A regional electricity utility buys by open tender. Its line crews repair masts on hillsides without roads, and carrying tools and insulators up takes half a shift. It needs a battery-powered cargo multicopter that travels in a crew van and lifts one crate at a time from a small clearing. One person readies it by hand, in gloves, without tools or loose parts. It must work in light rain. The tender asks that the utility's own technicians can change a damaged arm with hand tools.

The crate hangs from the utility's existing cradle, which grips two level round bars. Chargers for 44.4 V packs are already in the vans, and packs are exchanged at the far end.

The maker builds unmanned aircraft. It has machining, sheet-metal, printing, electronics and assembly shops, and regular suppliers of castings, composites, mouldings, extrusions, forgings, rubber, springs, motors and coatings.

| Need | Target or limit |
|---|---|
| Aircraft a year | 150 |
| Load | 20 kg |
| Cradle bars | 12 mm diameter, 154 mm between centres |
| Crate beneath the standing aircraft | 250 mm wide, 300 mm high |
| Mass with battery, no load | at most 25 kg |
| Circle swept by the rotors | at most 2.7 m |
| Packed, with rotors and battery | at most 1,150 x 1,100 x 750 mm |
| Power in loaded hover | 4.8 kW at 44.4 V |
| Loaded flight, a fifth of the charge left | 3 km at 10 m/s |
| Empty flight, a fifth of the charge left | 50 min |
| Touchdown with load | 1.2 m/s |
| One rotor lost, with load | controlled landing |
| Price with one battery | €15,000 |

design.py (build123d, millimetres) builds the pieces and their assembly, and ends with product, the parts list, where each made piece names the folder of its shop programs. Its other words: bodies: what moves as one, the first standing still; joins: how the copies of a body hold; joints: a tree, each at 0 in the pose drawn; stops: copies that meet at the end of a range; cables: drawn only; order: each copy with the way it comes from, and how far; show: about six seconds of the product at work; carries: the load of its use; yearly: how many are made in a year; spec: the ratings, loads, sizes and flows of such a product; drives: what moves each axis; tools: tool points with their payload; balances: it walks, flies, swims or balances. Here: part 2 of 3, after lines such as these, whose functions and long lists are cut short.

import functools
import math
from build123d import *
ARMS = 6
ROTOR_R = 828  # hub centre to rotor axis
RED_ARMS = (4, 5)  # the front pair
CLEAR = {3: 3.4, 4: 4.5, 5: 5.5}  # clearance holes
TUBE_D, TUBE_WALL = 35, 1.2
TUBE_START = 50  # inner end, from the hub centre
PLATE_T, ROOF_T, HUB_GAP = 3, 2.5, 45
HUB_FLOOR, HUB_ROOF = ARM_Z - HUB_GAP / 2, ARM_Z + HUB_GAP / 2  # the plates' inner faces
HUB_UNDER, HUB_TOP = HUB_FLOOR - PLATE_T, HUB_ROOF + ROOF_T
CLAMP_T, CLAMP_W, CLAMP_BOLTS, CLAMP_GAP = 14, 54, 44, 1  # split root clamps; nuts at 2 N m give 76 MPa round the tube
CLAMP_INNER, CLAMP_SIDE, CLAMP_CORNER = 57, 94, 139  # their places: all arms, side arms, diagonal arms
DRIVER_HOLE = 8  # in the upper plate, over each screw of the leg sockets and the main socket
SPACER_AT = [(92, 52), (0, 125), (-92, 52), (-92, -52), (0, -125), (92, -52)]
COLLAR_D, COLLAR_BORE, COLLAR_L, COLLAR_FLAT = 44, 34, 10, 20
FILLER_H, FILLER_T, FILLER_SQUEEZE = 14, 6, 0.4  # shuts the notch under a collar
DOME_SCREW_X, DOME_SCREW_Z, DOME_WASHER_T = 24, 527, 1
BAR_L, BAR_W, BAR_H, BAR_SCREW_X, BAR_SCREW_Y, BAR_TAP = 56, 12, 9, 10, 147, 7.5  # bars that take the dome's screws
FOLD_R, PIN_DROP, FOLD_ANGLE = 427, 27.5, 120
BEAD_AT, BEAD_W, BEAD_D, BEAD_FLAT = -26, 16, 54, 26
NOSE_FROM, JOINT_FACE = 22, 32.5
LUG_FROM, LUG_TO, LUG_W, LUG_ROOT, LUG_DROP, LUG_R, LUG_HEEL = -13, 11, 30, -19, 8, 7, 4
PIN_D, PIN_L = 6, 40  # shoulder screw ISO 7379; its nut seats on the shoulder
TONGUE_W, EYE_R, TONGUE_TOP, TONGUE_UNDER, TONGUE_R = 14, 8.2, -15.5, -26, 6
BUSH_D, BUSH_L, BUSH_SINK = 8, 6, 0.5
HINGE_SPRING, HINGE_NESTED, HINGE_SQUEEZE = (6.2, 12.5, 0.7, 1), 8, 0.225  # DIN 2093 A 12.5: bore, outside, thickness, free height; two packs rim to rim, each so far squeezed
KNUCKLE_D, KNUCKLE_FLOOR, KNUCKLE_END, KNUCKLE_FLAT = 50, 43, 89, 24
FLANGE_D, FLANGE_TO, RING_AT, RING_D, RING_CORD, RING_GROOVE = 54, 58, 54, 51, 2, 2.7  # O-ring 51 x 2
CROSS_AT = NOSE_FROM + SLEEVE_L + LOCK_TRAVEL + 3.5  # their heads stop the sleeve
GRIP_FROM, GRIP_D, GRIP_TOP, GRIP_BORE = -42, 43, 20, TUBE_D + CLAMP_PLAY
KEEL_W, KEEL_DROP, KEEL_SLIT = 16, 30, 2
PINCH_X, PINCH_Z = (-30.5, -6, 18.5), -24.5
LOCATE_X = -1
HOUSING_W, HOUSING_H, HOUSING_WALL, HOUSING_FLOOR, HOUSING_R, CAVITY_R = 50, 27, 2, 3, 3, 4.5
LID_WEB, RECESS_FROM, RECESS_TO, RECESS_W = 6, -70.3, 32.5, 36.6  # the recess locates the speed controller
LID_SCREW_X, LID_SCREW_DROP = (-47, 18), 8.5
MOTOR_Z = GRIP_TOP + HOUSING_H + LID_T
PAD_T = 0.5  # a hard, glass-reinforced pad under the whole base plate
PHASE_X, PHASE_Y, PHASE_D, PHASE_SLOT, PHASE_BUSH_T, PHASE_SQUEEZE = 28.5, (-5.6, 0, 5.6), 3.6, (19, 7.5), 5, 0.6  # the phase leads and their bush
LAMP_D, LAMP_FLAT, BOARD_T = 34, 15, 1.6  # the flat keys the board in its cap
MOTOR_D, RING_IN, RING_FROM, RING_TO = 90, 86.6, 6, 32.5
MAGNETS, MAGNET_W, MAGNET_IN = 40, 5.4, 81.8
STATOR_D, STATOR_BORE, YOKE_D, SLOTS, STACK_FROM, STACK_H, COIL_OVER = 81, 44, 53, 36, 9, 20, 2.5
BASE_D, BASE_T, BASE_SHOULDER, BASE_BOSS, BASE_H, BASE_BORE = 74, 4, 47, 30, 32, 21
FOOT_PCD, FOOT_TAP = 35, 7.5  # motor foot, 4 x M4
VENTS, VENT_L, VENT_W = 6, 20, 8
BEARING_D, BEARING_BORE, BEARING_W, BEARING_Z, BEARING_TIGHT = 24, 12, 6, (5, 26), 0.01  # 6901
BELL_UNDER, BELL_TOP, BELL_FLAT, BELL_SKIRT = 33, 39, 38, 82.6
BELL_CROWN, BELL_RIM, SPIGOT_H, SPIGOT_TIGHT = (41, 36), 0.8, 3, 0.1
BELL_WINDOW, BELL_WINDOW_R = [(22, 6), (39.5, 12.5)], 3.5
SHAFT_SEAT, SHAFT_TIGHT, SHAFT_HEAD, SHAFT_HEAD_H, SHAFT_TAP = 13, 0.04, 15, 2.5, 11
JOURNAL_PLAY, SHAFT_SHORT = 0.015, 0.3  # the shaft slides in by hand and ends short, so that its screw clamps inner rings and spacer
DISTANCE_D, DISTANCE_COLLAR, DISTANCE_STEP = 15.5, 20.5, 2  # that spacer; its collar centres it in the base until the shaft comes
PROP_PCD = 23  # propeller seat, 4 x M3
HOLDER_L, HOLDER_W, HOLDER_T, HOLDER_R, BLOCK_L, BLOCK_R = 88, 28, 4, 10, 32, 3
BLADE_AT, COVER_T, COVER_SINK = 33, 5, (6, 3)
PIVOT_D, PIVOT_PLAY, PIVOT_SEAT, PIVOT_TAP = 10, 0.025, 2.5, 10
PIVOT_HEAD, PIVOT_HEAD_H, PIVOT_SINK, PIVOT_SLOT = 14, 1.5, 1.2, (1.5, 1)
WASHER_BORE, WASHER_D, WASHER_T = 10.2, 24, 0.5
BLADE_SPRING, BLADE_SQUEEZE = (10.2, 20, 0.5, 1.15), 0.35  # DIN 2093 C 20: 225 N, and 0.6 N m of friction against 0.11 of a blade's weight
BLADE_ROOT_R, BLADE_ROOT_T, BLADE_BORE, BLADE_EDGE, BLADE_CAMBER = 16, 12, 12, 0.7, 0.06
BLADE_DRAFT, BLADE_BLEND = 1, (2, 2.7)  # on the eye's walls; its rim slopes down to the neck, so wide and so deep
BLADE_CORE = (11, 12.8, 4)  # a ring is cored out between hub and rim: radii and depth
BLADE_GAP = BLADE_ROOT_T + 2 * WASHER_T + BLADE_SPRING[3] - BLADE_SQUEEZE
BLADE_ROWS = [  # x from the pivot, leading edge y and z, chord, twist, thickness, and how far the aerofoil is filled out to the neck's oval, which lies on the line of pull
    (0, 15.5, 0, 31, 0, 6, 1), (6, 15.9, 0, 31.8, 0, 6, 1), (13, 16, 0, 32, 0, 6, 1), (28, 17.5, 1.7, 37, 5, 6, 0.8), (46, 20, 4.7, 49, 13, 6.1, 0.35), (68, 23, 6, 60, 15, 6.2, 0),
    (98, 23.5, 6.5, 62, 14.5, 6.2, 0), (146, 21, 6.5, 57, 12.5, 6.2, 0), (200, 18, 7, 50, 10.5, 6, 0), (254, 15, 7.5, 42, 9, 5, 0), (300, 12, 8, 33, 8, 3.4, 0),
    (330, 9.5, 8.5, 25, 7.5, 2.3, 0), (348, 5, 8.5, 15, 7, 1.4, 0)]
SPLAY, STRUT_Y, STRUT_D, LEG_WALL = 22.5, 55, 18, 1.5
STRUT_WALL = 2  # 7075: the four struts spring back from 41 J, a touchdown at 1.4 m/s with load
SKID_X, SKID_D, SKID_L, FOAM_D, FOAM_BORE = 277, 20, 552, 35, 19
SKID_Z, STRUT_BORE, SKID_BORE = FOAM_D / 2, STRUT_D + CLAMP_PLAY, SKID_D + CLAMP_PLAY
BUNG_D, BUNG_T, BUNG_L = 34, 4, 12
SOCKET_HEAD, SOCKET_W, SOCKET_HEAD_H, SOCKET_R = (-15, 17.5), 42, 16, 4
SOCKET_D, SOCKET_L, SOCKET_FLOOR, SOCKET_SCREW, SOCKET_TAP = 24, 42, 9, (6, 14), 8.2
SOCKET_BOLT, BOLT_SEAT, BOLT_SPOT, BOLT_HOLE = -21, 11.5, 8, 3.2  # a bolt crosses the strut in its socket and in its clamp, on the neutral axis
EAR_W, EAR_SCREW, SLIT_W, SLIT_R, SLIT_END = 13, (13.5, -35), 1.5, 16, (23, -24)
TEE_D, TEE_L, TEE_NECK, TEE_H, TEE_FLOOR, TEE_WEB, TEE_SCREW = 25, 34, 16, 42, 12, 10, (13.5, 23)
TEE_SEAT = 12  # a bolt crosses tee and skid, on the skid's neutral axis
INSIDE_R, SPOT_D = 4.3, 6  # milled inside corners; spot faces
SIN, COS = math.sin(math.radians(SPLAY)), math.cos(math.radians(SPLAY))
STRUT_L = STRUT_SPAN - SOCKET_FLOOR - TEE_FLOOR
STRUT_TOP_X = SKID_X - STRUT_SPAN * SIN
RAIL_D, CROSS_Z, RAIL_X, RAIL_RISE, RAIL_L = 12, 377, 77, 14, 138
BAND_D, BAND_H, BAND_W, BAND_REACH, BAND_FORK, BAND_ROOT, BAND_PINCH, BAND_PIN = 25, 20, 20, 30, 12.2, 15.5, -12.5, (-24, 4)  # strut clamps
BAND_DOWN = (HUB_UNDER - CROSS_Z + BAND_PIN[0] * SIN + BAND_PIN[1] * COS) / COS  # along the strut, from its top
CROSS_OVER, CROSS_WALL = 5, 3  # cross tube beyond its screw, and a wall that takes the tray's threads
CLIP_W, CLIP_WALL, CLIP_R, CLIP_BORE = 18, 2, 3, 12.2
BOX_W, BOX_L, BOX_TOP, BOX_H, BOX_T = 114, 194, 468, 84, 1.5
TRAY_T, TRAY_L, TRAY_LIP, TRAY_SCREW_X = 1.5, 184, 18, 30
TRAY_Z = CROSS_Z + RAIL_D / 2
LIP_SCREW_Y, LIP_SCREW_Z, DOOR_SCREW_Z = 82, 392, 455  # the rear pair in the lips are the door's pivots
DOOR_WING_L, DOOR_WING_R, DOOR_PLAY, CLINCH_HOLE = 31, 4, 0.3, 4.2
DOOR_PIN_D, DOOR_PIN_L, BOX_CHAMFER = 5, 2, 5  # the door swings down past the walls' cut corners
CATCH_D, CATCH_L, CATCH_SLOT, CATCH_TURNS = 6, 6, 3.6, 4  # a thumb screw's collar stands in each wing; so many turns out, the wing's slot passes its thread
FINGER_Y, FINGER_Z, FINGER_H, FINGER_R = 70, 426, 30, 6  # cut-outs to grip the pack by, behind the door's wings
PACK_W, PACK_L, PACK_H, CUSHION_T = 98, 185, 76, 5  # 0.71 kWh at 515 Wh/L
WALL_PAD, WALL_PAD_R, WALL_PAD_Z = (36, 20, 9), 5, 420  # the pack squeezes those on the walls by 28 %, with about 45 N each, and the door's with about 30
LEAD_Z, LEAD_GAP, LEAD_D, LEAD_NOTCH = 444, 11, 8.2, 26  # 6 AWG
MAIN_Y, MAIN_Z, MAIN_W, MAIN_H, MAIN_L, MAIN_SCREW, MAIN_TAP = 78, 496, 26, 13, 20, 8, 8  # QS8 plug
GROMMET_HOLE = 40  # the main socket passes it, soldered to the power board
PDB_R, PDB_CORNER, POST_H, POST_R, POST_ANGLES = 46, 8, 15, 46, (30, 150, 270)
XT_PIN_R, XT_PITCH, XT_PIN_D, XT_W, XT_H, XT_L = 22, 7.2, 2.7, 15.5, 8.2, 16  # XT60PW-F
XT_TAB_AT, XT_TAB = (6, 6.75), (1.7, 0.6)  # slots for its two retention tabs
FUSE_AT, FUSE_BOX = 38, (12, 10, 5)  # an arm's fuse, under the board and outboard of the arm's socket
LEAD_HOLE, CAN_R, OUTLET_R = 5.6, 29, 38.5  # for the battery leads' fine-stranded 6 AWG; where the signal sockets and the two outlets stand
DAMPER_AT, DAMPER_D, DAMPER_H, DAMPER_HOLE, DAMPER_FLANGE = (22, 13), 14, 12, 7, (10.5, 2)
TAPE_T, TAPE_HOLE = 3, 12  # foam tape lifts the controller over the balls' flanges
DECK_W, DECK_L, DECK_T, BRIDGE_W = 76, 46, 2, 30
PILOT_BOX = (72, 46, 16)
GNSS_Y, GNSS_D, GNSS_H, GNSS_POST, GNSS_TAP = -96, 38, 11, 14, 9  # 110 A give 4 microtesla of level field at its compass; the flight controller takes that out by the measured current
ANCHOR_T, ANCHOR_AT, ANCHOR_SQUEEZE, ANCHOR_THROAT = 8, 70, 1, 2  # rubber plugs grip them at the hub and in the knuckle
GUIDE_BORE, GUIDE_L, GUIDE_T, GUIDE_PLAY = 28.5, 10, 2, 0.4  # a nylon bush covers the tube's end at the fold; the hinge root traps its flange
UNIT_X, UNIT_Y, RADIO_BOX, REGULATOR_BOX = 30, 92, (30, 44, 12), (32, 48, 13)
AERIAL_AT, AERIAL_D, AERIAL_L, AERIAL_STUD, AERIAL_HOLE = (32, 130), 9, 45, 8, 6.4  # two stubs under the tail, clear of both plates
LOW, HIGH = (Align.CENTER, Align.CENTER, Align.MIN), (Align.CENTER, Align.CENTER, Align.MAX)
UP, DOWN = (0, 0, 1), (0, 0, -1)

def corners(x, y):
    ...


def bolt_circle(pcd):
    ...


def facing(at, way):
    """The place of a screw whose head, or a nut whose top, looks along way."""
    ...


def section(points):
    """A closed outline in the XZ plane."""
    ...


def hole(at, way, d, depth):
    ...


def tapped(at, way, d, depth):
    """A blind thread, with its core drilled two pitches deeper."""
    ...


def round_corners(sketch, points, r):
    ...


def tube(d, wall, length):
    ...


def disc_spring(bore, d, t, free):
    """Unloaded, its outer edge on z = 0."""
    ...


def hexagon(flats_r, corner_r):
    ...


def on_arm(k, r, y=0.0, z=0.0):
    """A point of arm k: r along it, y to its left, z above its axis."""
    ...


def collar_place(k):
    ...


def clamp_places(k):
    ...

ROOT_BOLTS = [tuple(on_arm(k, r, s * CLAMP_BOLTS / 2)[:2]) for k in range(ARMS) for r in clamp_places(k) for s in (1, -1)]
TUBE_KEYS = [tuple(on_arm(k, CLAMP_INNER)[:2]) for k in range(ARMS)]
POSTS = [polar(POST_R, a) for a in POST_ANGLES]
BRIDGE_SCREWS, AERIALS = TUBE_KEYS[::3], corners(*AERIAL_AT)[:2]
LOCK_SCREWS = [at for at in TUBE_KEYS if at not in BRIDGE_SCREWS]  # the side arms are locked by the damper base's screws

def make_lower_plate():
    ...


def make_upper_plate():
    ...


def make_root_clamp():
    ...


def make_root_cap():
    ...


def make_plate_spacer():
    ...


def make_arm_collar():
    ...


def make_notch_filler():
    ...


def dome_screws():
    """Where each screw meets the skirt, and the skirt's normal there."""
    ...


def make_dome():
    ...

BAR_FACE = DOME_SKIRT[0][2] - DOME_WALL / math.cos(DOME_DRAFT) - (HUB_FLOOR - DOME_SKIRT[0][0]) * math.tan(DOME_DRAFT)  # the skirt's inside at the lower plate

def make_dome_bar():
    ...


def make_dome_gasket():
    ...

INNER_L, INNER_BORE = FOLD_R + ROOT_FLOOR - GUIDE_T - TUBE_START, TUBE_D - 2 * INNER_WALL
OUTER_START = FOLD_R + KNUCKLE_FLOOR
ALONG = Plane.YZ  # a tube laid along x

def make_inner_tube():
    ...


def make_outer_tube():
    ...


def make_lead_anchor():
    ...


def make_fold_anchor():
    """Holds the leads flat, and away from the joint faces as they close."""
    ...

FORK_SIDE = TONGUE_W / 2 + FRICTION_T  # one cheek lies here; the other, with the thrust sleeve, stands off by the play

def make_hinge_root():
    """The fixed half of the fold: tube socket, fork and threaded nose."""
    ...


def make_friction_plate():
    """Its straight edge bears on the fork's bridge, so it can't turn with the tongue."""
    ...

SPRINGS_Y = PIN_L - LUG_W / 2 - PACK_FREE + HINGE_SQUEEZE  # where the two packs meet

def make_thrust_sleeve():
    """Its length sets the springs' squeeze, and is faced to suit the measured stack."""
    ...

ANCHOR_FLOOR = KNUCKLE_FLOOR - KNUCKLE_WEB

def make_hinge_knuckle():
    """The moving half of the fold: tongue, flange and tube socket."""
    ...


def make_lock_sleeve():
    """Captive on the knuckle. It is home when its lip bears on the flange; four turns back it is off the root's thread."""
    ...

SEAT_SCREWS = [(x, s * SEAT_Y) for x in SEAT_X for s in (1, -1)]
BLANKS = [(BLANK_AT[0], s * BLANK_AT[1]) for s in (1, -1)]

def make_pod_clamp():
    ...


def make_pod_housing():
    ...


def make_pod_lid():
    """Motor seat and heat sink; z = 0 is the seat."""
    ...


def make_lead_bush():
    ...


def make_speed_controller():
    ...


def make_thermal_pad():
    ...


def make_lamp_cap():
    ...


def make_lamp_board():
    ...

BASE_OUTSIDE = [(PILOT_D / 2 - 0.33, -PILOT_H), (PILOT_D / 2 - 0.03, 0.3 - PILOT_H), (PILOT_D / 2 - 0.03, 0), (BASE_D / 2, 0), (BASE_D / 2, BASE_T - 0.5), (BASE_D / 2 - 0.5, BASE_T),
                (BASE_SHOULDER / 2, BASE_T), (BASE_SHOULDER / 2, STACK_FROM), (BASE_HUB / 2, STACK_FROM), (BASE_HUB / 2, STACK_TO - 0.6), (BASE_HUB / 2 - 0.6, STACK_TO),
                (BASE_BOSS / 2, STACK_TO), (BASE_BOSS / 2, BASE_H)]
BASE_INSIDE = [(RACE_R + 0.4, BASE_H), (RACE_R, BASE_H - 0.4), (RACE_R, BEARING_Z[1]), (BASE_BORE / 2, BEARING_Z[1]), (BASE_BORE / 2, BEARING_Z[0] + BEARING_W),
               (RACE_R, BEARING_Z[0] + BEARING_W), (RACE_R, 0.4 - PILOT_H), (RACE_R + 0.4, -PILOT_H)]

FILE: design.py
def make_motor_base():
    with BuildPart() as base:
        revolve(section(BASE_OUTSIDE + BASE_INSIDE), Axis.Z)
        with BuildSketch(), PolarLocations(PHASE_X, VENTS):
            SlotOverall(VENT_L, VENT_W, rotation=90)
        extrude(amount=BASE_T, mode=Mode.SUBTRACT)
        for x, y in bolt_circle(FOOT_PCD):
            tapped((x, y, 0), UP, 4, FOOT_TAP)
    return base.part


def make_stator():
    with BuildPart() as stator:
        with BuildSketch(Plane.XY.offset(STACK_FROM)):
            Circle(STATOR_D / 2)
            with PolarLocations(STATOR_D / 2, SLOTS, 180 / SLOTS):
                Rectangle(STATOR_D - YOKE_D, 0.8, mode=Mode.SUBTRACT)
            Circle(STATOR_BORE / 2, mode=Mode.SUBTRACT)
        extrude(amount=STACK_H)
        with BuildSketch(Plane.XY.offset(STACK_FROM - COIL_OVER)), PolarLocations((STATOR_D + YOKE_D) / 4 - 0.5, SLOTS):
            Rectangle((STATOR_D - YOKE_D) / 2 - 2, 3.6)
        extrude(amount=STACK_H + 2 * COIL_OVER)  # the coils' heads
    return stator.part


def make_magnet_ring():
    with BuildPart() as ring:
        add(Pos(0, 0, RING_FROM) * tube(MOTOR_D, (MOTOR_D - RING_IN) / 2, RING_TO - RING_FROM))
        with BuildSketch(Plane.XY.offset(STACK_FROM)), PolarLocations(MAGNET_IN / 2, MAGNETS):
            Rectangle((RING_IN - MAGNET_IN) / 2 + 0.3, MAGNET_W, align=(Align.MIN, Align.CENTER))
        extrude(amount=STACK_H)
    return ring.part


SPIGOT_R, SPIGOT_Z = (RING_IN + SPIGOT_TIGHT) / 2, RING_TO - SPIGOT_H


def bell_window():
    (r0, w0), (r1, w1) = BELL_WINDOW
    with BuildSketch() as window:
        Polygon((r0, -w0), (r1, -w1), (r1, w1), (r0, w0), align=None)
        fillet(window.vertices(), BELL_WINDOW_R)
    return window.sketch.face()


def make_motor_bell():
    """Balanced to G6.3 with its ring and shaft, by putty under the crown."""
    with BuildPart() as bell:
        revolve(section([(SHAFT_SEAT / 2, BELL_UNDER), (BELL_SKIRT / 2, BELL_UNDER), (BELL_SKIRT / 2, SPIGOT_Z), (SPIGOT_R - 0.4, SPIGOT_Z), (SPIGOT_R, SPIGOT_Z + 0.7), (SPIGOT_R, RING_TO),
                         (MOTOR_D / 2, RING_TO), (MOTOR_D / 2, RING_TO + BELL_RIM), BELL_CROWN, (BELL_FLAT / 2, BELL_TOP), (SHAFT_SEAT / 2 + 0.4, BELL_TOP), (SHAFT_SEAT / 2, BELL_TOP - 0.4)]), Axis.Z)
        for i in range(VENTS):
            extrude(Pos(0, 0, BELL_UNDER) * Rot(0, 0, 360 / VENTS * i) * bell_window(), BELL_TOP, mode=Mode.SUBTRACT)
        for x, y in bolt_circle(PROP_PCD):
            hole((x, y, BELL_UNDER), UP, 3, BELL_TOP)
    return bell.part


JOURNAL_R, SEAT_R, SHAFT_FOOT = (BEARING_BORE - JOURNAL_PLAY) / 2, (SHAFT_SEAT + SHAFT_TIGHT) / 2, BEARING_Z[0] + SHAFT_SHORT
SHAFT_OUTSIDE = [(JOURNAL_R - 0.5, SHAFT_FOOT), (JOURNAL_R, SHAFT_FOOT + 0.9), (JOURNAL_R, BELL_UNDER), (SEAT_R - 0.2, BELL_UNDER), (SEAT_R, BELL_UNDER + 0.5), (SEAT_R, BELL_TOP),
                 (SHAFT_HEAD / 2 - 0.02, BELL_TOP), (SHAFT_HEAD / 2 - 0.02, BELL_TOP + SHAFT_HEAD_H)]


def make_motor_shaft():
    """Its head carries the bell's thrust and centres the blade holder."""
    with BuildPart() as shaft:
        revolve(section([(0, SHAFT_FOOT), *SHAFT_OUTSIDE, (0, BELL_TOP + SHAFT_HEAD_H)]), Axis.Z)
        chamfer(shaft.edges().group_by(Axis.Z)[-1], 0.4)
        tapped((0, 0, SHAFT_FOOT), UP, 5, SHAFT_TAP)
    return shaft.part


DISTANCE_L, DISTANCE_BORE = BEARING_Z[1] - BEARING_Z[0] - BEARING_W, BEARING_BORE + 0.1
DISTANCE_OUTSIDE = [(DISTANCE_D / 2, 0), (DISTANCE_D / 2, DISTANCE_STEP), (DISTANCE_COLLAR / 2, DISTANCE_STEP), (DISTANCE_COLLAR / 2, DISTANCE_L - DISTANCE_STEP),
                    (DISTANCE_D / 2, DISTANCE_L - DISTANCE_STEP), (DISTANCE_D / 2, DISTANCE_L)]


def make_bearing_spacer():
    """As long as the base's shoulders stand apart, within 0.02."""
    with BuildPart() as spacer:
        revolve(section([(DISTANCE_BORE / 2, 0), *DISTANCE_OUTSIDE, (DISTANCE_BORE / 2, DISTANCE_L)]), Axis.Z)
    return spacer.part


# ================================================================ propellers
COVER_Z = HOLDER_T + BLADE_GAP
BLADE_Z = HOLDER_T + WASHER_T + BLADE_ROOT_T / 2
PIVOT_Z = HOLDER_T - PIVOT_SEAT
PIVOT_L, PIVOT_R = COVER_Z + COVER_T - PIVOT_SINK - PIVOT_Z, (PIVOT_D - PIVOT_PLAY) / 2


def make_blade_holder():
    with BuildPart() as holder:
        with BuildSketch():
            RectangleRounded(HOLDER_L, HOLDER_W, HOLDER_R)
        extrude(amount=HOLDER_T)
        with BuildSketch():
            RectangleRounded(BLOCK_L, HOLDER_W, BLOCK_R)
        extrude(amount=COVER_Z)
        hole((0, 0, 0), UP, SHAFT_HEAD, COVER_Z)
        for s in (1, -1):
            hole((s * BLADE_AT, 0, HOLDER_T), DOWN, PIVOT_D, PIVOT_SEAT)
            hole((s * BLADE_AT, 0, 0), UP, CLEAR[5], HOLDER_T)  # the pin's screw has its head in a window of the bell
        for x, y in bolt_circle(PROP_PCD):
            hole((x, y, 0), UP, CLEAR[3], COVER_Z)
    return holder.part


def make_holder_plate():
    with BuildPart() as plate:
        with BuildSketch():
            RectangleRounded(HOLDER_L, HOLDER_W, HOLDER_R)
        extrude(amount=COVER_T)
        chamfer(plate.edges().group_by(Axis.Z)[-1], 0.4)
        for s in (1, -1):
            hole((s * BLADE_AT, 0, 0), UP, PIVOT_D, COVER_T)
            hole((s * BLADE_AT, 0, COVER_T), DOWN, PIVOT_HEAD + 0.5, PIVOT_SINK)
        for x, y in bolt_circle(PROP_PCD):
            hole((x, y, 0), UP, CLEAR[3], COVER_T)
            hole((x, y, COVER_T), DOWN, *COVER_SINK)
    return plate.part


PIVOT_OUTSIDE = [(PIVOT_R - 0.4, 0), (PIVOT_R, 0.4), (PIVOT_R, PIVOT_L), (PIVOT_HEAD / 2, PIVOT_L), (PIVOT_HEAD / 2, PIVOT_L + PIVOT_HEAD_H)]


def make_blade_pin():
    """Sits in bored seats of holder and plate, so that its screw takes no bending."""
    top = PIVOT_L + PIVOT_HEAD_H
    with BuildPart() as pin:
        revolve(section([(0, 0), *PIVOT_OUTSIDE, (0, top)]), Axis.Z)
        tapped((0, 0, 0), UP, 5, PIVOT_TAP)
        with Locations((0, 0, top)):
            Box(PIVOT_HEAD, *PIVOT_SLOT, align=HIGH, mode=Mode.SUBTRACT)
    return pin.part


def blade_point(row, s, side=0):
    """A point of a section, s of the chord behind the leading edge: on its camber line, its back (1) or its face (-1)."""
    x, y, z, chord, twist, thick, full = row
    form = (0.2969 * math.sqrt(s) - 0.126 * s - 0.3516 * s**2 + 0.2843 * s**3 - 0.1036 * s**4) * 5  # NACA four-digit thickness
    oval = math.sqrt(1 - (2 * s - 1) ** 4) / 2
    camber = 4 * BLADE_CAMBER * (1 - full) * (chord - 14) * s * (1 - s) - s * chord * math.tan(math.radians(twist))
    return Vector(x, y - s * chord, z + camber + side * (((1 - full) * form + full * oval) * (thick - 0.3 * BLADE_EDGE) + s * BLADE_EDGE / 2))


def aerofoil(row):
    shares = [math.sin(math.pi * i / 24) ** 2 for i in range(13)]
    points = [blade_point(row, s, 1) for s in shares[::-1]] + [blade_point(row, s, -1) for s in shares[1:]]
    return Wire([Edge.make_spline(points, parameters=list(range(len(points)))), Edge.make_line(points[-1], points[0])])


@functools.cache
def make_blade_ccw():
    """Turns anticlockwise from above; blades are paired within 0.1 g."""
    with BuildPart() as blade:
        (inner, outer, depth), top, lean = BLADE_CORE, BLADE_ROOT_T / 2, math.tan(math.radians(BLADE_DRAFT))
        wall = top - BLADE_BLEND[1]
        rim = [(BLADE_ROOT_R - BLADE_BLEND[0], top), (BLADE_ROOT_R - wall * lean, wall)]
        revolve(section([(0, top), *rim, (BLADE_ROOT_R, 0), *[(r, -z) for r, z in rim[::-1]], (0, -top)]), Axis.Z)
        add(Solid.make_loft([aerofoil(row) for row in BLADE_ROWS]))
        for s in (1, -1):
            groove = [(inner, top), (inner + depth * lean, top - depth), (outer - depth * lean, top - depth), (outer, top)]
            revolve(section([(r, s * z) for r, z in groove]), Axis.Z, mode=Mode.SUBTRACT)
        Cylinder(BLADE_BORE / 2, BLADE_ROOT_T, mode=Mode.SUBTRACT)
    return blade.part


def make_blade_cw():
    with BuildPart() as blade:
        add(make_blade_ccw())
        mirror(about=Plane.XZ, mode=Mode.REPLACE)
    return blade.part


# ================================================================ legs
def eared_ring(d, width, left, right, corner):
    """A ring with a bar across it from left to right, as a cutter leaves it."""
    with BuildSketch() as plan:
        Circle(d / 2)
        with Locations(((left + right) / 2, 0)):
            Rectangle(right - left, width)
        round_corners(plan, corners(math.sqrt(d**2 - width**2) / 2, width / 2), INSIDE_R)
        round_corners(plan, corners(max(-left, right), width / 2), corner)
    return plan.sketch.face()


SOCKET_FACE = Plane(origin=(0, 0, 0), x_dir=(COS, 0, -SIN), z_dir=(SIN, 0, COS))


def socket_outline():
    return eared_ring(SOCKET_D, EAR_W, 0, SOCKET_HEAD[1], 1)


def cross_bolt_hole(z):
    """Across a strut's axis, with a spot face at each end."""
    for s in (1, -1):
        hole((0, 0, z), (0, s, 0), BOLT_HOLE, BOLT_SEAT)
        hole((0, s * BOLT_SEAT, z), (0, s, 0), BOLT_SPOT, BOLT_SEAT)


def make_leg_socket():
    with BuildPart() as socket:
        with BuildSketch(Plane.XY.offset(-SOCKET_HEAD_H)), Locations((sum(SOCKET_HEAD) / 2, 0)):
            RectangleRounded(SOCKET_HEAD[1] - SOCKET_HEAD[0], SOCKET_W, SOCKET_R)
        extrude(amount=2 * SOCKET_HEAD_H)
        split(bisect_by=SOCKET_FACE, keep=Keep.BOTTOM)
        extrude(Pos(0, 0, -SOCKET_L) * socket_outline(), SOCKET_L - SOCKET_HEAD_H, dir=UP)
        revolve(section([(0, -SOCKET_L), (STRUT_BORE / 2 + 0.5, -SOCKET_L), (STRUT_BORE / 2, 0.5 - SOCKET_L), (STRUT_BORE / 2, -SOCKET_FLOOR), (0, -SOCKET_FLOOR)]), Axis.Z, mode=Mode.SUBTRACT)
        with BuildSketch(Plane.XZ):
            SlotCenterPoint((SLIT_END[0], SLIT_END[1] - SLIT_R), SLIT_END, 2 * SLIT_R)  # the slitting saw's way
        extrude(amount=SLIT_W / 2, both=True, mode=Mode.SUBTRACT)
        hole((EAR_SCREW[0], EAR_W / 2, EAR_SCREW[1]), (0, 1, 0), SPOT_D, SOCKET_D)
        hole((EAR_SCREW[0], 0, EAR_SCREW[1]), (0, 1, 0), CLEAR[3], SOCKET_D)
        hole((EAR_SCREW[0], 0, EAR_SCREW[1]), (0, -1, 0), 3, SOCKET_D)
        cross_bolt_hole(SOCKET_BOLT)
        for at in corners(*SOCKET_SCREW):
            tapped(SOCKET_FACE.from_local_coords(at), -SOCKET_FACE.z_dir, 4, SOCKET_TAP)
    return socket.part


STRUT_BOLTS = (-SOCKET_BOLT, BAND_DOWN)  # down from the hub
STRUT_HOLES = [SOCKET_FLOOR + STRUT_L - down for down in STRUT_BOLTS]


def make_strut():
    with BuildPart() as strut:
        add(tube(STRUT_D, STRUT_WALL, STRUT_L))
        for z in STRUT_HOLES:
            hole((0, STRUT_D, z), (0, -1, 0), BOLT_HOLE, 2 * STRUT_D)
    return strut.part


def tee_outline():
    return Rot(0, 0, 90) * eared_ring(SOCKET_D, TEE_WEB, -TEE_L / 2, TEE_L / 2, 1)


def make_skid_tee():
    """The skid runs along y. Two screws across the slit pinch the strut; a bolt through the skid keys it, and draws the ring onto it."""
    with BuildPart() as tee:
        with BuildSketch(Plane.XZ):
            Circle(TEE_D / 2)
            Rectangle(TEE_D, TEE_NECK, align=(Align.CENTER, Align.MIN))
            Circle(SKID_BORE / 2, mode=Mode.SUBTRACT)
        extrude(amount=TEE_L / 2, both=True)
        extrude(Pos(0, 0, TEE_NECK) * tee_outline(), TEE_H - TEE_NECK, dir=UP)
        revolve(section([(0, TEE_H), (STRUT_BORE / 2 + 0.5, TEE_H), (STRUT_BORE / 2, TEE_H - 0.5), (STRUT_BORE / 2, TEE_FLOOR), (0, TEE_FLOOR)]), Axis.Z, mode=Mode.SUBTRACT)
        Box(SLIT_W, TEE_L, TEE_H, align=LOW, mode=Mode.SUBTRACT)
        for s in (1, -1):
            hole((TEE_WEB / 2, s * TEE_SCREW[0], TEE_SCREW[1]), (1, 0, 0), SPOT_D, TEE_D)
            hole((0, s * TEE_SCREW[0], TEE_SCREW[1]), (1, 0, 0), CLEAR[3], TEE_D)
            hole((0, s * TEE_SCREW[0], TEE_SCREW[1]), (-1, 0, 0), 3, TEE_D)
            hole((0, 0, 0), (s, 0, 0), BOLT_HOLE, TEE_SEAT)
            hole((s * TEE_SEAT, 0, 0), (s, 0, 0), BOLT_SPOT, TEE_SEAT)
    return tee.part


FOAM_FROM = STRUT_Y + TEE_L / 2
FOAM_L = SKID_L / 2 - FOAM_FROM
SKID_HOLES = [SKID_L / 2 + s * STRUT_Y for s in (1, -1)]


def make_skid():
    with BuildPart() as skid:
        add(tube(SKID_D, LEG_WALL, SKID_L))
        for z in SKID_HOLES:
            hole((SKID_D, 0, z), (-1, 0, 0), BOLT_HOLE, 2 * SKID_D)
    return skid.part


def make_skid_sleeve():
    with BuildPart() as foam:
        add(tube(FOAM_D, (FOAM_D - FOAM_BORE) / 2, FOAM_L))
    return foam.part


def make_skid_plug():
    shank = SKID_D / 2 - LEG_WALL + 0.2  # drawn as moulded: the tube squeezes it
    with BuildPart() as plug:
        revolve(section([(0, 0), (shank - 3, 0), (shank - 2.6, -BUNG_L), (shank - 0.8, -BUNG_L), (shank, 2 - BUNG_L), (shank, 0), (BUNG_D / 2, 0), (BUNG_D / 2 - 0.2, BUNG_T), (0, BUNG_T)]), Axis.Z)
        fillet(plug.edges().group_by(Axis.Z)[-1], 1.5)
    return plug.part


# ================================================================ tray and battery box
def band_outline():
    with BuildSketch() as plan:
        add(eared_ring(BAND_D, BAND_W, -BAND_REACH, 0, 1))
        with Locations((-BAND_ROOT, 0)):
            RectangleRounded(BAND_REACH, BAND_FORK, INSIDE_R, align=(Align.MAX, Align.CENTER), mode=Mode.SUBTRACT)
    return plan.sketch.face()


def make_strut_clamp():
    """Is bolted across the strut, pinches it, and carries a cross tube in its fork."""
    with BuildPart() as clamp:
        extrude(band_outline(), BAND_H / 2, both=True)
        r, end = STRUT_BORE / 2, BAND_H / 2
        revolve(section([(0, -end), (r, -end), (r, end - 0.5), (r + 0.5, end), (0, end)]), Axis.Z, mode=Mode.SUBTRACT)
        cross_bolt_hole(0)
        Box(BAND_REACH, SLIT_W, BAND_H, align=(Align.MAX, Align.CENTER, Align.CENTER), mode=Mode.SUBTRACT)
        for x, z in ((BAND_PINCH, 0), BAND_PIN):
            hole((x, 0, z), (0, 1, 0), CLEAR[3], BAND_W)
            hole((x, 0, z), (0, -1, 0), 3, BAND_W)
    return clamp.part


CROSS_PIN_X = STRUT_TOP_X + (BAND_DOWN - BAND_PIN[1]) * SIN + BAND_PIN[0] * COS
CROSS_L = 2 * (CROSS_PIN_X + CROSS_OVER)
CLIP_LOW, CLIP_HIGH = -RAIL_D / 2 - CLIP_WALL, RAIL_RISE + RAIL_D / 2 + CLIP_WALL


def make_cross_tube():
    with BuildPart() as cross:
        add(ALONG.offset(-CROSS_L / 2) * tube(RAIL_D, CROSS_WALL, CROSS_L))
        for s in (1, -1):
            hole((s * CROSS_PIN_X, RAIL_D, 0), (0, -1, 0), 3.2, 2 * RAIL_D)
            hole((s * RAIL_X, 0, RAIL_D), DOWN, 3.2, 2 * RAIL_D)
            hole((s * TRAY_SCREW_X, 0, RAIL_D), DOWN, 3, 2 * RAIL_D)
    return cross.part


def make_rail():
    """The load hangs on the two rails."""
    with BuildPart() as rail:
        add(ALONG.offset(-RAIL_L / 2) * tube(RAIL_D, LEG_WALL, RAIL_L))
        for s in (1, -1):
            hole((s * STRUT_Y, 0, RAIL_D), DOWN, 3.2, 2 * RAIL_D)
    return rail.part


def make_rail_clip():
    with BuildPart() as clip:
        with BuildSketch(Plane.XY.offset(CLIP_LOW)):
            RectangleRounded(CLIP_W, CLIP_W, CLIP_R)
        extrude(amount=CLIP_HIGH - CLIP_LOW)
        hole((-CLIP_W, 0, 0), (1, 0, 0), CLIP_BORE, 2 * CLIP_W)
        hole((0, -CLIP_W, RAIL_RISE), (0, 1, 0), CLIP_BORE, 2 * CLIP_W)
        hole((0, 0, CLIP_LOW), UP, 3.2, CLIP_HIGH - CLIP_LOW)
    return clip.part


def channel(width, height, t):
    """A bent channel's section, its back on the x axis; the inside radius is one thickness."""
    with BuildSketch() as end:
        RectangleRounded(width, 2 * height + 4 * t, 2 * t, align=(Align.CENTER, Align.MIN))
        with Locations((0, t)):
            RectangleRounded(width - 2 * t, 2 * height, t, align=(Align.CENTER, Align.MIN), mode=Mode.SUBTRACT)
        Rectangle(width, height, align=(Align.CENTER, Align.MIN), mode=Mode.INTERSECT)
    return end.sketch.face()


TRAY_W = BOX_W - 2 * BOX_T
BOX_BEND, BOX_GAP = 2 * BOX_T, 0.5  # outside radius; gap at the upright corners


def make_tray():
    with BuildPart() as tray:
        extrude(Plane.XZ * channel(TRAY_W, TRAY_LIP, TRAY_T), TRAY_L / 2, both=True)
        for x, y in corners(TRAY_SCREW_X, STRUT_Y):
            hole((x, y, 0), UP, CLEAR[3], TRAY_T)
        for s in (1, -1):
            hole((-BOX_W, s * LIP_SCREW_Y, LIP_SCREW_Z - TRAY_Z), (1, 0, 0), CLINCH_HOLE, 2 * BOX_W)
    return tray.part


def wall_cuts():
    """The finger's cut-out and the cut corner at a wall's rear edge: x is the box's y, and y its z."""
    rear = BOX_L / 2 - BOX_T
    with BuildSketch() as cuts:
        with Locations((rear, FINGER_Z - BOX_TOP)):
            RectangleRounded(2 * (rear - FINGER_Y), FINGER_H, FINGER_R)
        with Locations((rear, -BOX_H)):
            RegularPolygon(BOX_CHAMFER, 4)
    return cuts.sketch.faces()


def make_battery_box():
    """Roof, sides and front from one blank; z = 0 is the roof's top."""
    front, rear = -BOX_L / 2, BOX_L / 2 - BOX_T
    with BuildPart() as box:
        extrude(Plane.XZ.offset(-rear) * Rot(0, 0, 180) * channel(BOX_W, BOX_H, BOX_T), rear - front - BOX_BEND, dir=(0, -1, 0))
        with BuildSketch(Plane.YZ) as nose:
            add(Rot(0, 0, 180) * channel(BOX_L, BOX_H, BOX_T))
            with Locations((front + BOX_BEND, 0)):
                Rectangle(BOX_L, 2 * BOX_H, align=(Align.MAX, Align.CENTER), mode=Mode.INTERSECT)
        extrude(amount=BOX_W / 2 - BOX_BEND, both=True)
        with Locations((0, front + BOX_T / 2, -BOX_H)):  # below the bends the walls reach into the corners
            Box(BOX_W - 2 * BOX_T - 2 * BOX_GAP, BOX_T, BOX_H - BOX_BEND - BOX_T, align=LOW)
        with Locations(*[(s * (BOX_W - BOX_T) / 2, front + BOX_BEND / 2, -BOX_H) for s in (1, -1)]):
            Box(BOX_T, BOX_BEND, BOX_H - BOX_BEND - BOX_T, align=LOW)
        for s in (1, -1):
            hole((-BOX_W, s * LIP_SCREW_Y, LIP_SCREW_Z - BOX_TOP), (1, 0, 0), CLEAR[3], 2 * BOX_W)
        hole((-BOX_W, LIP_SCREW_Y, DOOR_SCREW_Z - BOX_TOP), (1, 0, 0), CLINCH_HOLE, 2 * BOX_W)
        for cut in wall_cuts():
            extrude(Plane.YZ * cut, BOX_W, both=True, mode=Mode.SUBTRACT)
    return box.part


DOOR_W, DOOR_FACE = BOX_W + 2 * (BOX_T + DOOR_PLAY), BOX_L / 2 + BOX_T  # its bends clear the box's walls
DOOR_PIVOT, CATCH_R = (DOOR_FACE - LIP_SCREW_Y, LIP_SCREW_Z - BOX_TOP), DOOR_SCREW_Z - LIP_SCREW_Z
DOOR_HEEL = (DOOR_PIVOT[0] - BOX_T, BOX_H + DOOR_PIVOT[1])  # the panel's lower edge, from the pivot; it meets the tray's underside
DOOR_SWING = 180 - math.degrees(math.asin((LIP_SCREW_Z - TRAY_Z) / math.hypot(*DOOR_HEEL)) + math.atan2(*DOOR_HEEL[::-1]))


def wing_outline():
    """x runs forward from the door's face, y up from the box's roof."""
    with BuildSketch() as wing:
        Rectangle(DOOR_WING_L, BOX_H, align=(Align.MIN, Align.MAX))
        round_corners(wing, [(DOOR_WING_L, 0), (DOOR_WING_L, -BOX_H)], DOOR_WING_R)
        with Locations(DOOR_PIVOT):
            Circle(DOOR_PIN_D / 2 + 0.1, mode=Mode.SUBTRACT)
            with Locations((0, CATCH_R)):
                Circle(CATCH_D / 2 + 0.15, mode=Mode.SUBTRACT)
        SlotArc(Edge.make_circle(CATCH_R, Plane(origin=DOOR_PIVOT), 70, 90), CATCH_SLOT, mode=Mode.SUBTRACT)
    return wing.sketch.face()


def lead_notch():
    with BuildSketch() as notch:
        RectangleRounded(LEAD_NOTCH, 2 * (BOX_TOP - LEAD_Z + LEAD_D), LEAD_D)
    return notch.sketch.face()


def make_box_door():
    """Lies flat: x across, y up from the box's roof, z toward the battery."""
    with BuildPart() as door:
        extrude(Plane.XZ * channel(DOOR_W, DOOR_WING_L, BOX_T), BOX_H, dir=(0, -1, 0))
        extrude(Plane.ZY * wing_outline(), DOOR_W, both=True, mode=Mode.INTERSECT)
        extrude(lead_notch(), BOX_T, dir=UP, mode=Mode.SUBTRACT)
    return door.part


PACK_Z, PACK_FRONT = TRAY_Z + TRAY_T + CUSHION_T, BOX_T - BOX_L / 2


def make_battery_cushion():
    with BuildPart() as cushion:
        with BuildSketch():
            RectangleRounded(PACK_W - 4, PACK_L - 7, 5)
            with Locations(*corners(TRAY_SCREW_X, STRUT_Y)):
                Circle(5, mode=Mode.SUBTRACT)
        extrude(amount=CUSHION_T)
    return cushion.part


def make_wall_cushion():
    with BuildPart() as cushion:
        with BuildSketch():
            RectangleRounded(*WALL_PAD[:2], WALL_PAD_R)
        extrude(amount=WALL_PAD[2])
    return cushion.part

# ================================================================ electrics
def cased(size, r):
    with BuildPart() as case:
        Box(*size, align=LOW)
        fillet(case.edges().filter_by(Axis.Z), r)
        chamfer(case.edges().group_by(Axis.Z)[-1], 0.8)
    return case.part


def make_battery():
    with BuildPart() as pack:
        Box(PACK_W, PACK_L, PACK_H, align=LOW)
        fillet(pack.edges(), 3)
    return pack.part


XT_PINS = [on_arm(k, XT_PIN_R, s * XT_PITCH / 2)[:2] for k in range(ARMS) for s in (1, -1)]
XT_TABS = [(XT_TAB_AT[0], s * XT_TAB_AT[1]) for s in (1, -1)]


def make_power_board():
    with BuildPart() as board:
        extrude(hexagon(PDB_R, PDB_CORNER), BOARD_T)
        for places, d in ((POSTS, 3.2), (XT_PINS, XT_PIN_D), ([(LEAD_GAP / 2, 0), (-LEAD_GAP / 2, 0)], LEAD_HOLE)):
            for x, y in places:
                hole((x, y, 0), UP, d, BOARD_T)
        with BuildSketch(), PolarLocations(XT_PIN_R, ARMS), Locations(*XT_TABS):
            SlotOverall(*XT_TAB)
        extrude(amount=BOARD_T, mode=Mode.SUBTRACT)
    return board.part


def xt_nose(play):
    """The keyed nose of an XT60: the two corners at its minus pole are cut off."""
    w, h = XT_W / 2 - 0.85 + play, XT_H / 2 - 0.85 + play
    return Face(Wire.make_polygon([(0, y, XT_H / 2 + z) for y, z in [(2 - w, -h), (w, -h), (w, h), (2 - w, h), (-w, h - 2), (-w, 2 - h)]]))


def make_arm_socket():
    with BuildPart() as socket:
        with Locations((-2, 0, 0)):
            Box(XT_L / 2 + 1, XT_W, XT_H, align=(Align.MIN, Align.CENTER, Align.MIN))
        extrude(Pos(XT_L / 2 - 1, 0, 0) * xt_nose(0), XT_L / 2 - 1, dir=(1, 0, 0))
        with Locations((0, XT_PITCH / 2), (0, -XT_PITCH / 2)):
            Cylinder(XT_PIN_D / 2 - 0.05, 3, align=HIGH)
        with Locations(*XT_TABS):
            Box(XT_TAB[0] - XT_TAB[1], XT_TAB[1] - 0.2, 3, align=HIGH)
    return socket.part


def make_arm_plug():
    with BuildPart() as plug:
        Box(XT_L, XT_W, XT_H, align=(Align.MIN, Align.CENTER, Align.MIN))
        extrude(xt_nose(0), XT_L / 2 - 1, dir=(1, 0, 0), mode=Mode.SUBTRACT)
    return plug.part


def make_arm_fuse():
    """Hangs under the power board; z = 0 is the board's underside."""
    with BuildPart() as fuse:
        Box(*FUSE_BOX, align=HIGH)
    return fuse.part


def make_lead_guide():
    r, neck, bore = TUBE_D / 2, (INNER_BORE - GUIDE_PLAY) / 2, GUIDE_BORE / 2
    with BuildPart() as guide:
        revolve(section([(bore, GUIDE_T), (r, GUIDE_T), (r, 0), (neck, 0), (neck, GUIDE_T - GUIDE_L), (bore, GUIDE_T - GUIDE_L)]), Axis.Z)
        fillet(guide.edges().filter_by(GeomType.CIRCLE).group_by(SortBy.RADIUS)[0], 1.2)
    return guide.part


def make_main_socket():
    """Hangs under the lower plate; its mouth looks along +y."""
    with BuildPart() as socket:
        Box(MAIN_W, MAIN_L, HUB_UNDER - MAIN_Z + MAIN_H / 2, align=HIGH)
        with BuildSketch(Plane.XZ.offset(-MAIN_L / 2)), Locations((0, MAIN_Z - HUB_UNDER)):
            SlotOverall(MAIN_W - 3, MAIN_H - 3)
        extrude(amount=MAIN_L / 2, mode=Mode.SUBTRACT)
        for s in (1, -1):
            hole((s * MAIN_SCREW, 0, 0), DOWN, 3, MAIN_TAP)
    return socket.part


def make_main_plug():
    with BuildPart() as plug:
        with BuildSketch(Plane.XZ):
            RectangleRounded(MAIN_W, MAIN_H, 3)
        extrude(amount=-MAIN_L)
        with BuildSketch(Plane.XZ):
            SlotOverall(MAIN_W - 3, MAIN_H - 3)
        extrude(amount=MAIN_L / 2)
    return plug.part


def make_grommet():
    with BuildPart() as grommet:
        with Locations((0, 0, 1), (0, 0, -PLATE_T - 1)):
            Cylinder(GROMMET_HOLE / 2 + 3, 2)
        fillet(grommet.edges(), 0.8)
        Cylinder(GROMMET_HOLE / 2, PLATE_T, align=HIGH)
        Cylinder(GROMMET_HOLE / 2 - 4, 4 * PLATE_T, mode=Mode.SUBTRACT)
    return grommet.part


def make_aerial_grommet():
    r, tip = DRIVER_HOLE / 2 + 0.2, -ROOF_T - 1.5
    with BuildPart() as grommet:
        revolve(section([(2, 1.5), (r + 1.3, 1.5), (r + 1.3, 0), (r, 0), (r, -ROOF_T), (r - 0.8, tip), (2, tip)]), Axis.Z)
    return grommet.part


def damper_plate(length, width):
    """A bar that reaches round each damper."""
    with BuildSketch() as plan:
        RectangleRounded(length, width, 3)
        for x, y in corners(*DAMPER_AT)[:2]:
            SlotCenterPoint((0, 0), (x, y), DAMPER_D + 2)
        with Locations(*corners(*DAMPER_AT)):
            Circle(DAMPER_HOLE / 2, mode=Mode.SUBTRACT)
    return plan.sketch.face()


def make_damper_base():
    """Bridges the hatch."""
    with BuildPart() as base:
        extrude(damper_plate(2 * CLAMP_INNER + CLAMP_T, BRIDGE_W), DECK_T, dir=UP)
        for x, y in BRIDGE_SCREWS:
            hole((x, y, 0), UP, CLEAR[4], DECK_T)
    return base.part


def make_controller_tray():
    with BuildPart() as deck:
        extrude(damper_plate(DECK_W, DECK_L), DECK_T, dir=UP)
    return deck.part


def make_controller_pad():
    with BuildPart() as pad:
        with BuildSketch():
            RectangleRounded(*PILOT_BOX[:2], 4)
            with Locations(*corners(*DAMPER_AT)):
                Circle(TAPE_HOLE / 2, mode=Mode.SUBTRACT)
        extrude(amount=TAPE_T)
    return pad.part


def make_damper():
    """Its necks button into base and tray; z = 0 is its middle."""
    ball, neck, flange, end, wall = DAMPER_D / 2, DAMPER_HOLE / 2, DAMPER_FLANGE[0] / 2, DAMPER_H / 2, 1.2
    tip = end + DECK_T + DAMPER_FLANGE[1]
    with BuildPart() as damper:
        with BuildSketch(Plane.XZ):
            with BuildLine():
                Polyline((flange, end), (neck, end), (neck, end + DECK_T), (flange, end + DECK_T), (flange, tip), (neck - wall, tip), (neck - wall, end - wall), (flange - wall / 2, end - wall))
                mirror(about=Plane.XZ)
                ThreePointArc((flange, end), (ball, 0), (flange, -end))
                ThreePointArc((flange - wall / 2, end - wall), (ball - wall, 0), (flange - wall / 2, wall - end))
            make_face()
        revolve(axis=Axis.Z)
    return damper.part


def make_flight_controller():
    return cased(PILOT_BOX, 4)


def make_radio_receiver():
    return cased(RADIO_BOX, 2)


def make_aerial():
    with BuildPart() as aerial:
        Cylinder(AERIAL_D / 2, AERIAL_L, align=HIGH)
        fillet(aerial.edges().group_by(Axis.Z)[0], 3)
        Cylinder(3, AERIAL_STUD, align=LOW)
    return aerial.part


def make_regulator():
    return cased(REGULATOR_BOX, 2)


def make_satellite_receiver():
    with BuildPart() as puck:
        with Locations((0, 0, GNSS_POST)):
            Cylinder(GNSS_D / 2, GNSS_H, align=LOW)
        fillet(puck.edges().group_by(Axis.Z)[-1], 5)
        Cylinder(8, GNSS_POST, align=LOW)
        hole((0, 0, 0), UP, 3, GNSS_TAP)
    return puck.part


# ================================================================ standard parts
def shank(d, length):
    return [(d / 2, 0), (d / 2, 0.12 * d - length), (0.38 * d, -length), (0, -length)]


def key_socket(top, across, depth):
    with BuildSketch(Plane.XY.offset(top)) as key:
        RegularPolygon(across / 2, 6, major_radius=False)
    return Solid.extrude(key.sketch.face(), (0, 0, -depth))


def make_cap_screw(d, length):
    head, key = {3: (5.5, 2.5), 4: (7, 3)}[d]
    with BuildPart() as screw:
        revolve(section([(0, d), (head / 2 - 0.3, d), (head / 2, d - 0.3), (head / 2, 0), *shank(d, length)]), Axis.Z)
        add(key_socket(d, key, 0.55 * d), mode=Mode.SUBTRACT)
    return screw.part


def make_button_screw(d, length):
    r, k, key = 0.95 * d, 0.55 * d, {3: 2, 4: 2.5, 5: 3}[d]
    with BuildPart() as screw:
        revolve(section([(0, k), (0.5 * r, k), (0.9 * r, 0.4 * k), (r, 0.15 * k), (r, 0), *shank(d, length)]), Axis.Z)
        add(key_socket(k, key, 0.6 * k), mode=Mode.SUBTRACT)
    return screw.part


def make_countersunk_screw(d, length):
    with BuildPart() as screw:
        revolve(section([(0, 0), (1.12 * d, 0), (d / 2, -0.62 * d), *shank(d, length)[1:]]), Axis.Z)
        add(key_socket(0, 2.5, 1.5), mode=Mode.SUBTRACT)
    return screw.part


def make_hexagon_bolt(d, length):
    with BuildPart() as bolt:
        revolve(section([(0, 0), *shank(d, length)]), Axis.Z)
        add(key_socket(0.7 * d, 1.75 * d, 0.7 * d))
    return bolt.part


def make_thin_nut():
    with BuildPart() as nut:
        add(key_socket(3, 10, 3))
        hole((0, 0, 0), UP, 6, 3)
    return nut.part


def make_lock_nut(d):
    across, hexagon_h, height = {3: (5.5, 2.4, 4), 4: (7, 3.2, 5), 5: (8, 4.7, 6.2)}[d]
    with BuildPart() as nut:
        add(key_socket(hexagon_h, across, hexagon_h))
        Cylinder(0.47 * across, height, align=LOW)
        hole((0, 0, 0), UP, d, height)
    return nut.part


def make_shoulder_screw(length):
    with BuildPart() as screw:
        revolve(section([(0, length + 4.5), (4.6, length + 4.5), (5, length + 4.1), (5, length), (PIN_D / 2 - 0.01, length), (PIN_D / 2 - 0.01, 0), (1.93, 0), (1.93, -2.4),
                         (2.5, -2.4), (2.5, -9), (2, -9.5), (0, -9.5)]), Axis.Z)
        add(key_socket(length + 4.5, 3, 2.4), mode=Mode.SUBTRACT)
    return screw.part


def make_washer(bore, d, t):
    with BuildPart() as washer:
        add(tube(d, (d - bore) / 2, t))
    return washer.part


def make_wrapped_bush(bore, d, length):
    with BuildPart() as bush:
        add(tube(d, (d - bore) / 2, length))
        chamfer(bush.edges().filter_by(GeomType.CIRCLE), 0.2)
    return bush.part


def make_door_pivot():
    top = DOOR_PIN_L + 2
    with BuildPart() as screw:
        revolve(section([(0, top), (4.2, top), (4.5, top - 0.3), (4.5, DOOR_PIN_L), (DOOR_PIN_D / 2, DOOR_PIN_L), (DOOR_PIN_D / 2, 0), *shank(3, 5)]), Axis.Z)
        add(key_socket(top, 2.5, 1.8), mode=Mode.SUBTRACT)
    return screw.part


def make_o_ring():
    with BuildPart() as ring:
        Torus((RING_D + RING_CORD) / 2, RING_CORD / 2)
    return ring.part


def make_clinch_nut():
    shank_r = CLINCH_HOLE / 2 + 0.04
    with BuildPart() as nut:
        revolve(section([(1.5, 1.5), (3.15, 1.5), (3.15, 0), (shank_r, 0), (shank_r, -0.9), (1.5, -0.9)]), Axis.Z)
    return nut.part


def make_thumb_screw():
    """Drawn as bought, so the joints below let it come out, and the order puts it in after the door. On the bench it is run into the box's nut and the last 0.7 of its thread peened over, so that it can't come out;
    the door is then hung with the screw turned back."""
    with BuildPart() as screw:
        revolve(section([(0, 7.5), (5.7, 7.5), (6, 7.2), (6, 5), (CATCH_D / 2, 5), (CATCH_D / 2, 0), *shank(3, CATCH_L)]), Axis.Z)
        with Locations((0, 0, 6)), PolarLocations(6, 24):
            Box(0.6, 0.6, 6, rotation=(0, 0, 45), mode=Mode.SUBTRACT)
    return screw.part


# ================================================================ places
def arm(k, r=0.0, z=0.0):
    return Location(on_arm(k, r, 0, z), (0, 0, 60 * k))


def axial(k, r):
    """z out along the arm, y up."""
    return arm(k, r) * Location(ALONG)


def on_pin(k, y, way=1):
    """On the fold's pin, so far to the left; z along it, x along the arm."""
    return arm(k, FOLD_R) * Location(Plane(origin=(0, y, -PIN_DROP), x_dir=(1, 0, 0), z_dir=(0, way, 0)))


def pod(k, z=0.0):
    return arm(k, ROTOR_R, z)


def motor(k, z=0.0):
    return pod(k, MOTOR_Z + z)


def propeller(k, z=0.0):
    return motor(k, z) * Rot(0, 0, 90)


def blade_place(k, j, z):
    return propeller(k, BELL_TOP + z) * Rot(0, 0, 180 * j) * Pos(BLADE_AT, 0, 0)


def leg(side, y, down=0.0):
    """On a strut's axis, so far down from its top."""
    return Location(Plane(origin=(side * (STRUT_TOP_X + down * SIN), y, HUB_UNDER - down * COS), x_dir=(side * COS, 0, SIN), z_dir=(-side * SIN, 0, COS)))


def at_height(points, z, way):
    return [facing((x, y, z), way) for x, y in points]


EACH, SIDES = range(ARMS), (1, -1)
DECK_Z, ESC_TOP = HUB_TOP + DECK_T + DAMPER_H, -LID_WEB - PAD_T
SPRING_STACK = [(-1, j) for j in reversed(range(HINGE_NESTED))] + [(1, j) for j in range(HINGE_NESTED)]  # from the thrust sleeve out to the pin's head
DOOR = Location(Plane(origin=(0, DOOR_FACE, BOX_TOP), x_dir=(1, 0, 0), z_dir=(0, -1, 0)))
CUSHIONS = [DOOR * Pos(0, WALL_PAD_Z - BOX_TOP, BOX_T), *[Location(Plane(origin=(s * TRAY_W / 2, 0, WALL_PAD_Z), x_dir=(0, 1, 0), z_dir=(-s, 0, 0))) for s in SIDES]]

if __name__ == "__main__":
    button, cap, nut = functools.cache(make_button_screw), functools.cache(make_cap_screw), functools.cache(make_lock_nut)
    root_clamp, root_cap, root_bolt, spacer, collar = make_root_clamp(), make_root_cap(), make_hexagon_bolt(4, 60), make_plate_spacer(), make_arm_collar()
    dome_bar, filler, dome_washer, damper, aerial, thin_nut = make_dome_bar(), make_notch_filler(), make_washer(3.1, 7, DOME_WASHER_T), make_damper(), make_aerial(), make_thin_nut()
    inner_tube, outer_tube, root, knuckle, sleeve = make_inner_tube(), make_outer_tube(), make_hinge_root(), make_hinge_knuckle(), make_lock_sleeve()
    bush, hinge_pin, hinge_washer, o_ring = make_wrapped_bush(PIN_D, BUSH_D, BUSH_L), make_shoulder_screw(PIN_L), make_washer(5.3, 10, 1), make_o_ring()
    friction_plate, thrust_sleeve, hinge_spring, lead_anchor, guide = make_friction_plate(), make_thrust_sleeve(), disc_spring(*HINGE_SPRING), make_lead_anchor(), make_lead_guide()
    pod_clamp, housing, lid, controller, pad = make_pod_clamp(), make_pod_housing(), make_pod_lid(), make_speed_controller(), make_thermal_pad()
    lead_bush, housing_screw, fold_anchor = make_lead_bush(), make_countersunk_screw(4, 10), make_fold_anchor()
    lamp_cap, lamp_board, arm_socket, arm_plug, arm_fuse = make_lamp_cap(), make_lamp_board(), make_arm_socket(), make_arm_plug(), make_arm_fuse()
    base, stator, magnet_ring, bell, shaft = make_motor_base(), make_stator(), make_magnet_ring(), make_motor_bell(), make_motor_shaft()
    outer_ring, inner_ring, bearing_spacer = make_washer(15.9, BEARING_D, BEARING_W), make_washer(BEARING_BORE, 15.8, BEARING_W), make_bearing_spacer()
    shim, end_washer, post = make_washer(12.1, 18, 1), make_washer(5.3, 15, 1), make_washer(3, 6, POST_H)
    holder, holder_plate, blade_ccw, blade_cw, blade_pin = make_blade_holder(), make_holder_plate(), make_blade_ccw(), make_blade_cw(), make_blade_pin()
    blade_washer, blade_spring, blade_bush = make_washer(WASHER_BORE, WASHER_D, WASHER_T), disc_spring(*BLADE_SPRING), make_wrapped_bush(PIVOT_D, BLADE_BORE, BLADE_ROOT_T)
    socket, strut, tee, skid, foam, bung = make_leg_socket(), make_strut(), make_skid_tee(), make_skid(), make_skid_sleeve(), make_skid_plug()
    strut_clamp, cross_tube, rail, clip = make_strut_clamp(), make_cross_tube(), make_rail(), make_rail_clip()
    clinch, thumb, door_pivot, wall_cushion, aerial_grommet = make_clinch_nut(), make_thumb_screw(), make_door_pivot(), make_wall_cushion(), make_aerial_grommet()
    assembly = Compound(children=[
        Location((0, 0, HUB_UNDER)) * make_lower_plate(),  # Lower plate-1
        Location((0, 0, HUB_ROOF)) * make_upper_plate(),  # Upper plate-1
        *[arm(k, r) * Rot(180, 0, 0) * root_clamp for k in EACH for r in clamp_places(k)],  # Root clamp
        *[arm(k, r) * root_cap for k in EACH for r in clamp_places(k)],  # Root cap
        *[p * root_bolt for p in at_height(ROOT_BOLTS, HUB_UNDER, DOWN)],  # Root bolt
        *[p * nut(4) for p in at_height(ROOT_BOLTS, HUB_TOP, UP)],  # Root nut
        *[p * button(4, 10) for p in at_height(TUBE_KEYS, HUB_UNDER, DOWN)],  # Tube screw
        *[p * button(4, 10) for p in at_height(LOCK_SCREWS, HUB_TOP, UP)],  # Tube lock screw
        *[p * spacer for p in at_height(SPACER_AT, HUB_FLOOR, UP)],  # Plate spacer
        *[p * button(3, 8) for p in at_height(SPACER_AT, HUB_UNDER, DOWN) + at_height(SPACER_AT, HUB_TOP, UP)],  # Spacer screw
        Location() * make_dome(),  # Dome-1
        Location((0, 0, HUB_UNDER)) * make_dome_gasket(),  # Dome gasket-1
        *[Rot(0, 0, turn) * Pos(0, BAR_FACE, HUB_FLOOR) * dome_bar for turn in (0, 180)],  # Dome bar
        *[p * button(3, 10) for p in at_height(corners(BAR_SCREW_X, BAR_SCREW_Y), HUB_UNDER, DOWN)],  # Bar screw
        *[facing(at, out) * dome_washer for at, out in dome_screws()],  # Dome washer
        *[facing(at + out * DOME_WASHER_T, out) * button(3, 8) for at, out in dome_screws()],  # Dome screw
        *[axial(k, collar_place(k) - COLLAR_L / 2) * collar for k in EACH],  # Arm collar
        *[axial(k, collar_place(k) - FILLER_T / 2) * filler for k in EACH],  # Notch filler
        *[arm(k, TUBE_START) * inner_tube for k in EACH],  # Inner tube
        *[axial(k, ANCHOR_AT) * lead_anchor for k in EACH],  # Lead anchor
        *[axial(k, TUBE_START + INNER_L) * guide for k in EACH],  # Lead guide
        *[arm(k, FOLD_R) * root for k in EACH],  # Hinge root
        *[arm(k, FOLD_R + BEAD_AT, BEAD_FLAT) * cap(4, 10) for k in EACH],  # Hinge root screw
        *[arm(k, FOLD_R) * knuckle for k in EACH],  # Hinge knuckle
        *[on_pin(k, s * (TONGUE_W / 2 - BUSH_SINK - BUSH_L), s) * bush for k in EACH for s in SIDES],  # Hinge bush
        *[on_pin(k, s * TONGUE_W / 2, s) * friction_plate for k in EACH for s in SIDES],  # Friction plate
        *[on_pin(k, FORK_SIDE) * thrust_sleeve for k in EACH],  # Thrust sleeve
        *[on_pin(k, SPRINGS_Y + s * j * HINGE_SPRING[2], s) * hinge_spring for k in EACH for s, j in SPRING_STACK],  # Hinge spring
        *[on_pin(k, -LUG_W / 2) * hinge_pin for k in EACH],  # Hinge pin
        *[on_pin(k, -LUG_W / 2, -1) * hinge_washer for k in EACH],  # Hinge washer
        *[on_pin(k, -LUG_W / 2 - 1, -1) * nut(5) for k in EACH],  # Hinge nut
        *[axial(k, FOLD_R + RING_AT) * o_ring for k in EACH],  # Lock ring
        *[axial(k, FOLD_R + NOSE_FROM) * sleeve for k in EACH],  # Lock sleeve
        *[arm(k, OUTER_START) * outer_tube for k in EACH if k not in RED_ARMS],  # Outer tube
        *[arm(k, OUTER_START) * outer_tube for k in RED_ARMS],  # Red outer tube
        *[arm(k, FOLD_R + CROSS_AT) * facing((0, 0, s * KNUCKLE_FLAT), (0, 0, s)) * cap(4, 8) for k in EACH for s in SIDES],  # Knuckle screw
        *[axial(k, FOLD_R + ANCHOR_FLOOR - ANCHOR_T) * fold_anchor for k in EACH],  # Fold anchor
        *[pod(k) * pod_clamp for k in EACH],  # Pod clamp
        *[pod(k) * facing((x, KEEL_W / 2, PINCH_Z), (0, 1, 0)) * cap(3, 16) for k in EACH for x in PINCH_X],  # Pod pinch screw
        *[pod(k) * facing((LOCATE_X, GRIP_D / 2, 0), (0, 1, 0)) * button(3, 6) for k in EACH],  # Pod locating screw
        *[pod(k, GRIP_TOP) * housing for k in EACH],  # Pod housing
        *[pod(k, GRIP_TOP + HOUSING_FLOOR) * Pos(x, y) * housing_screw for k in EACH for x, y in SEAT_SCREWS],  # Housing screw
        *[motor(k) * lid for k in EACH],  # Pod lid
        *[motor(k) * facing((x, s * HOUSING_W / 2, -LID_SCREW_DROP), (0, s, 0)) * button(3, 6) for k in EACH for s in SIDES for x in LID_SCREW_X],  # Lid screw
        *[motor(k) * Pos(x, y) * button(3, 5) for k in EACH for x, y in BLANKS],  # Blanking screw
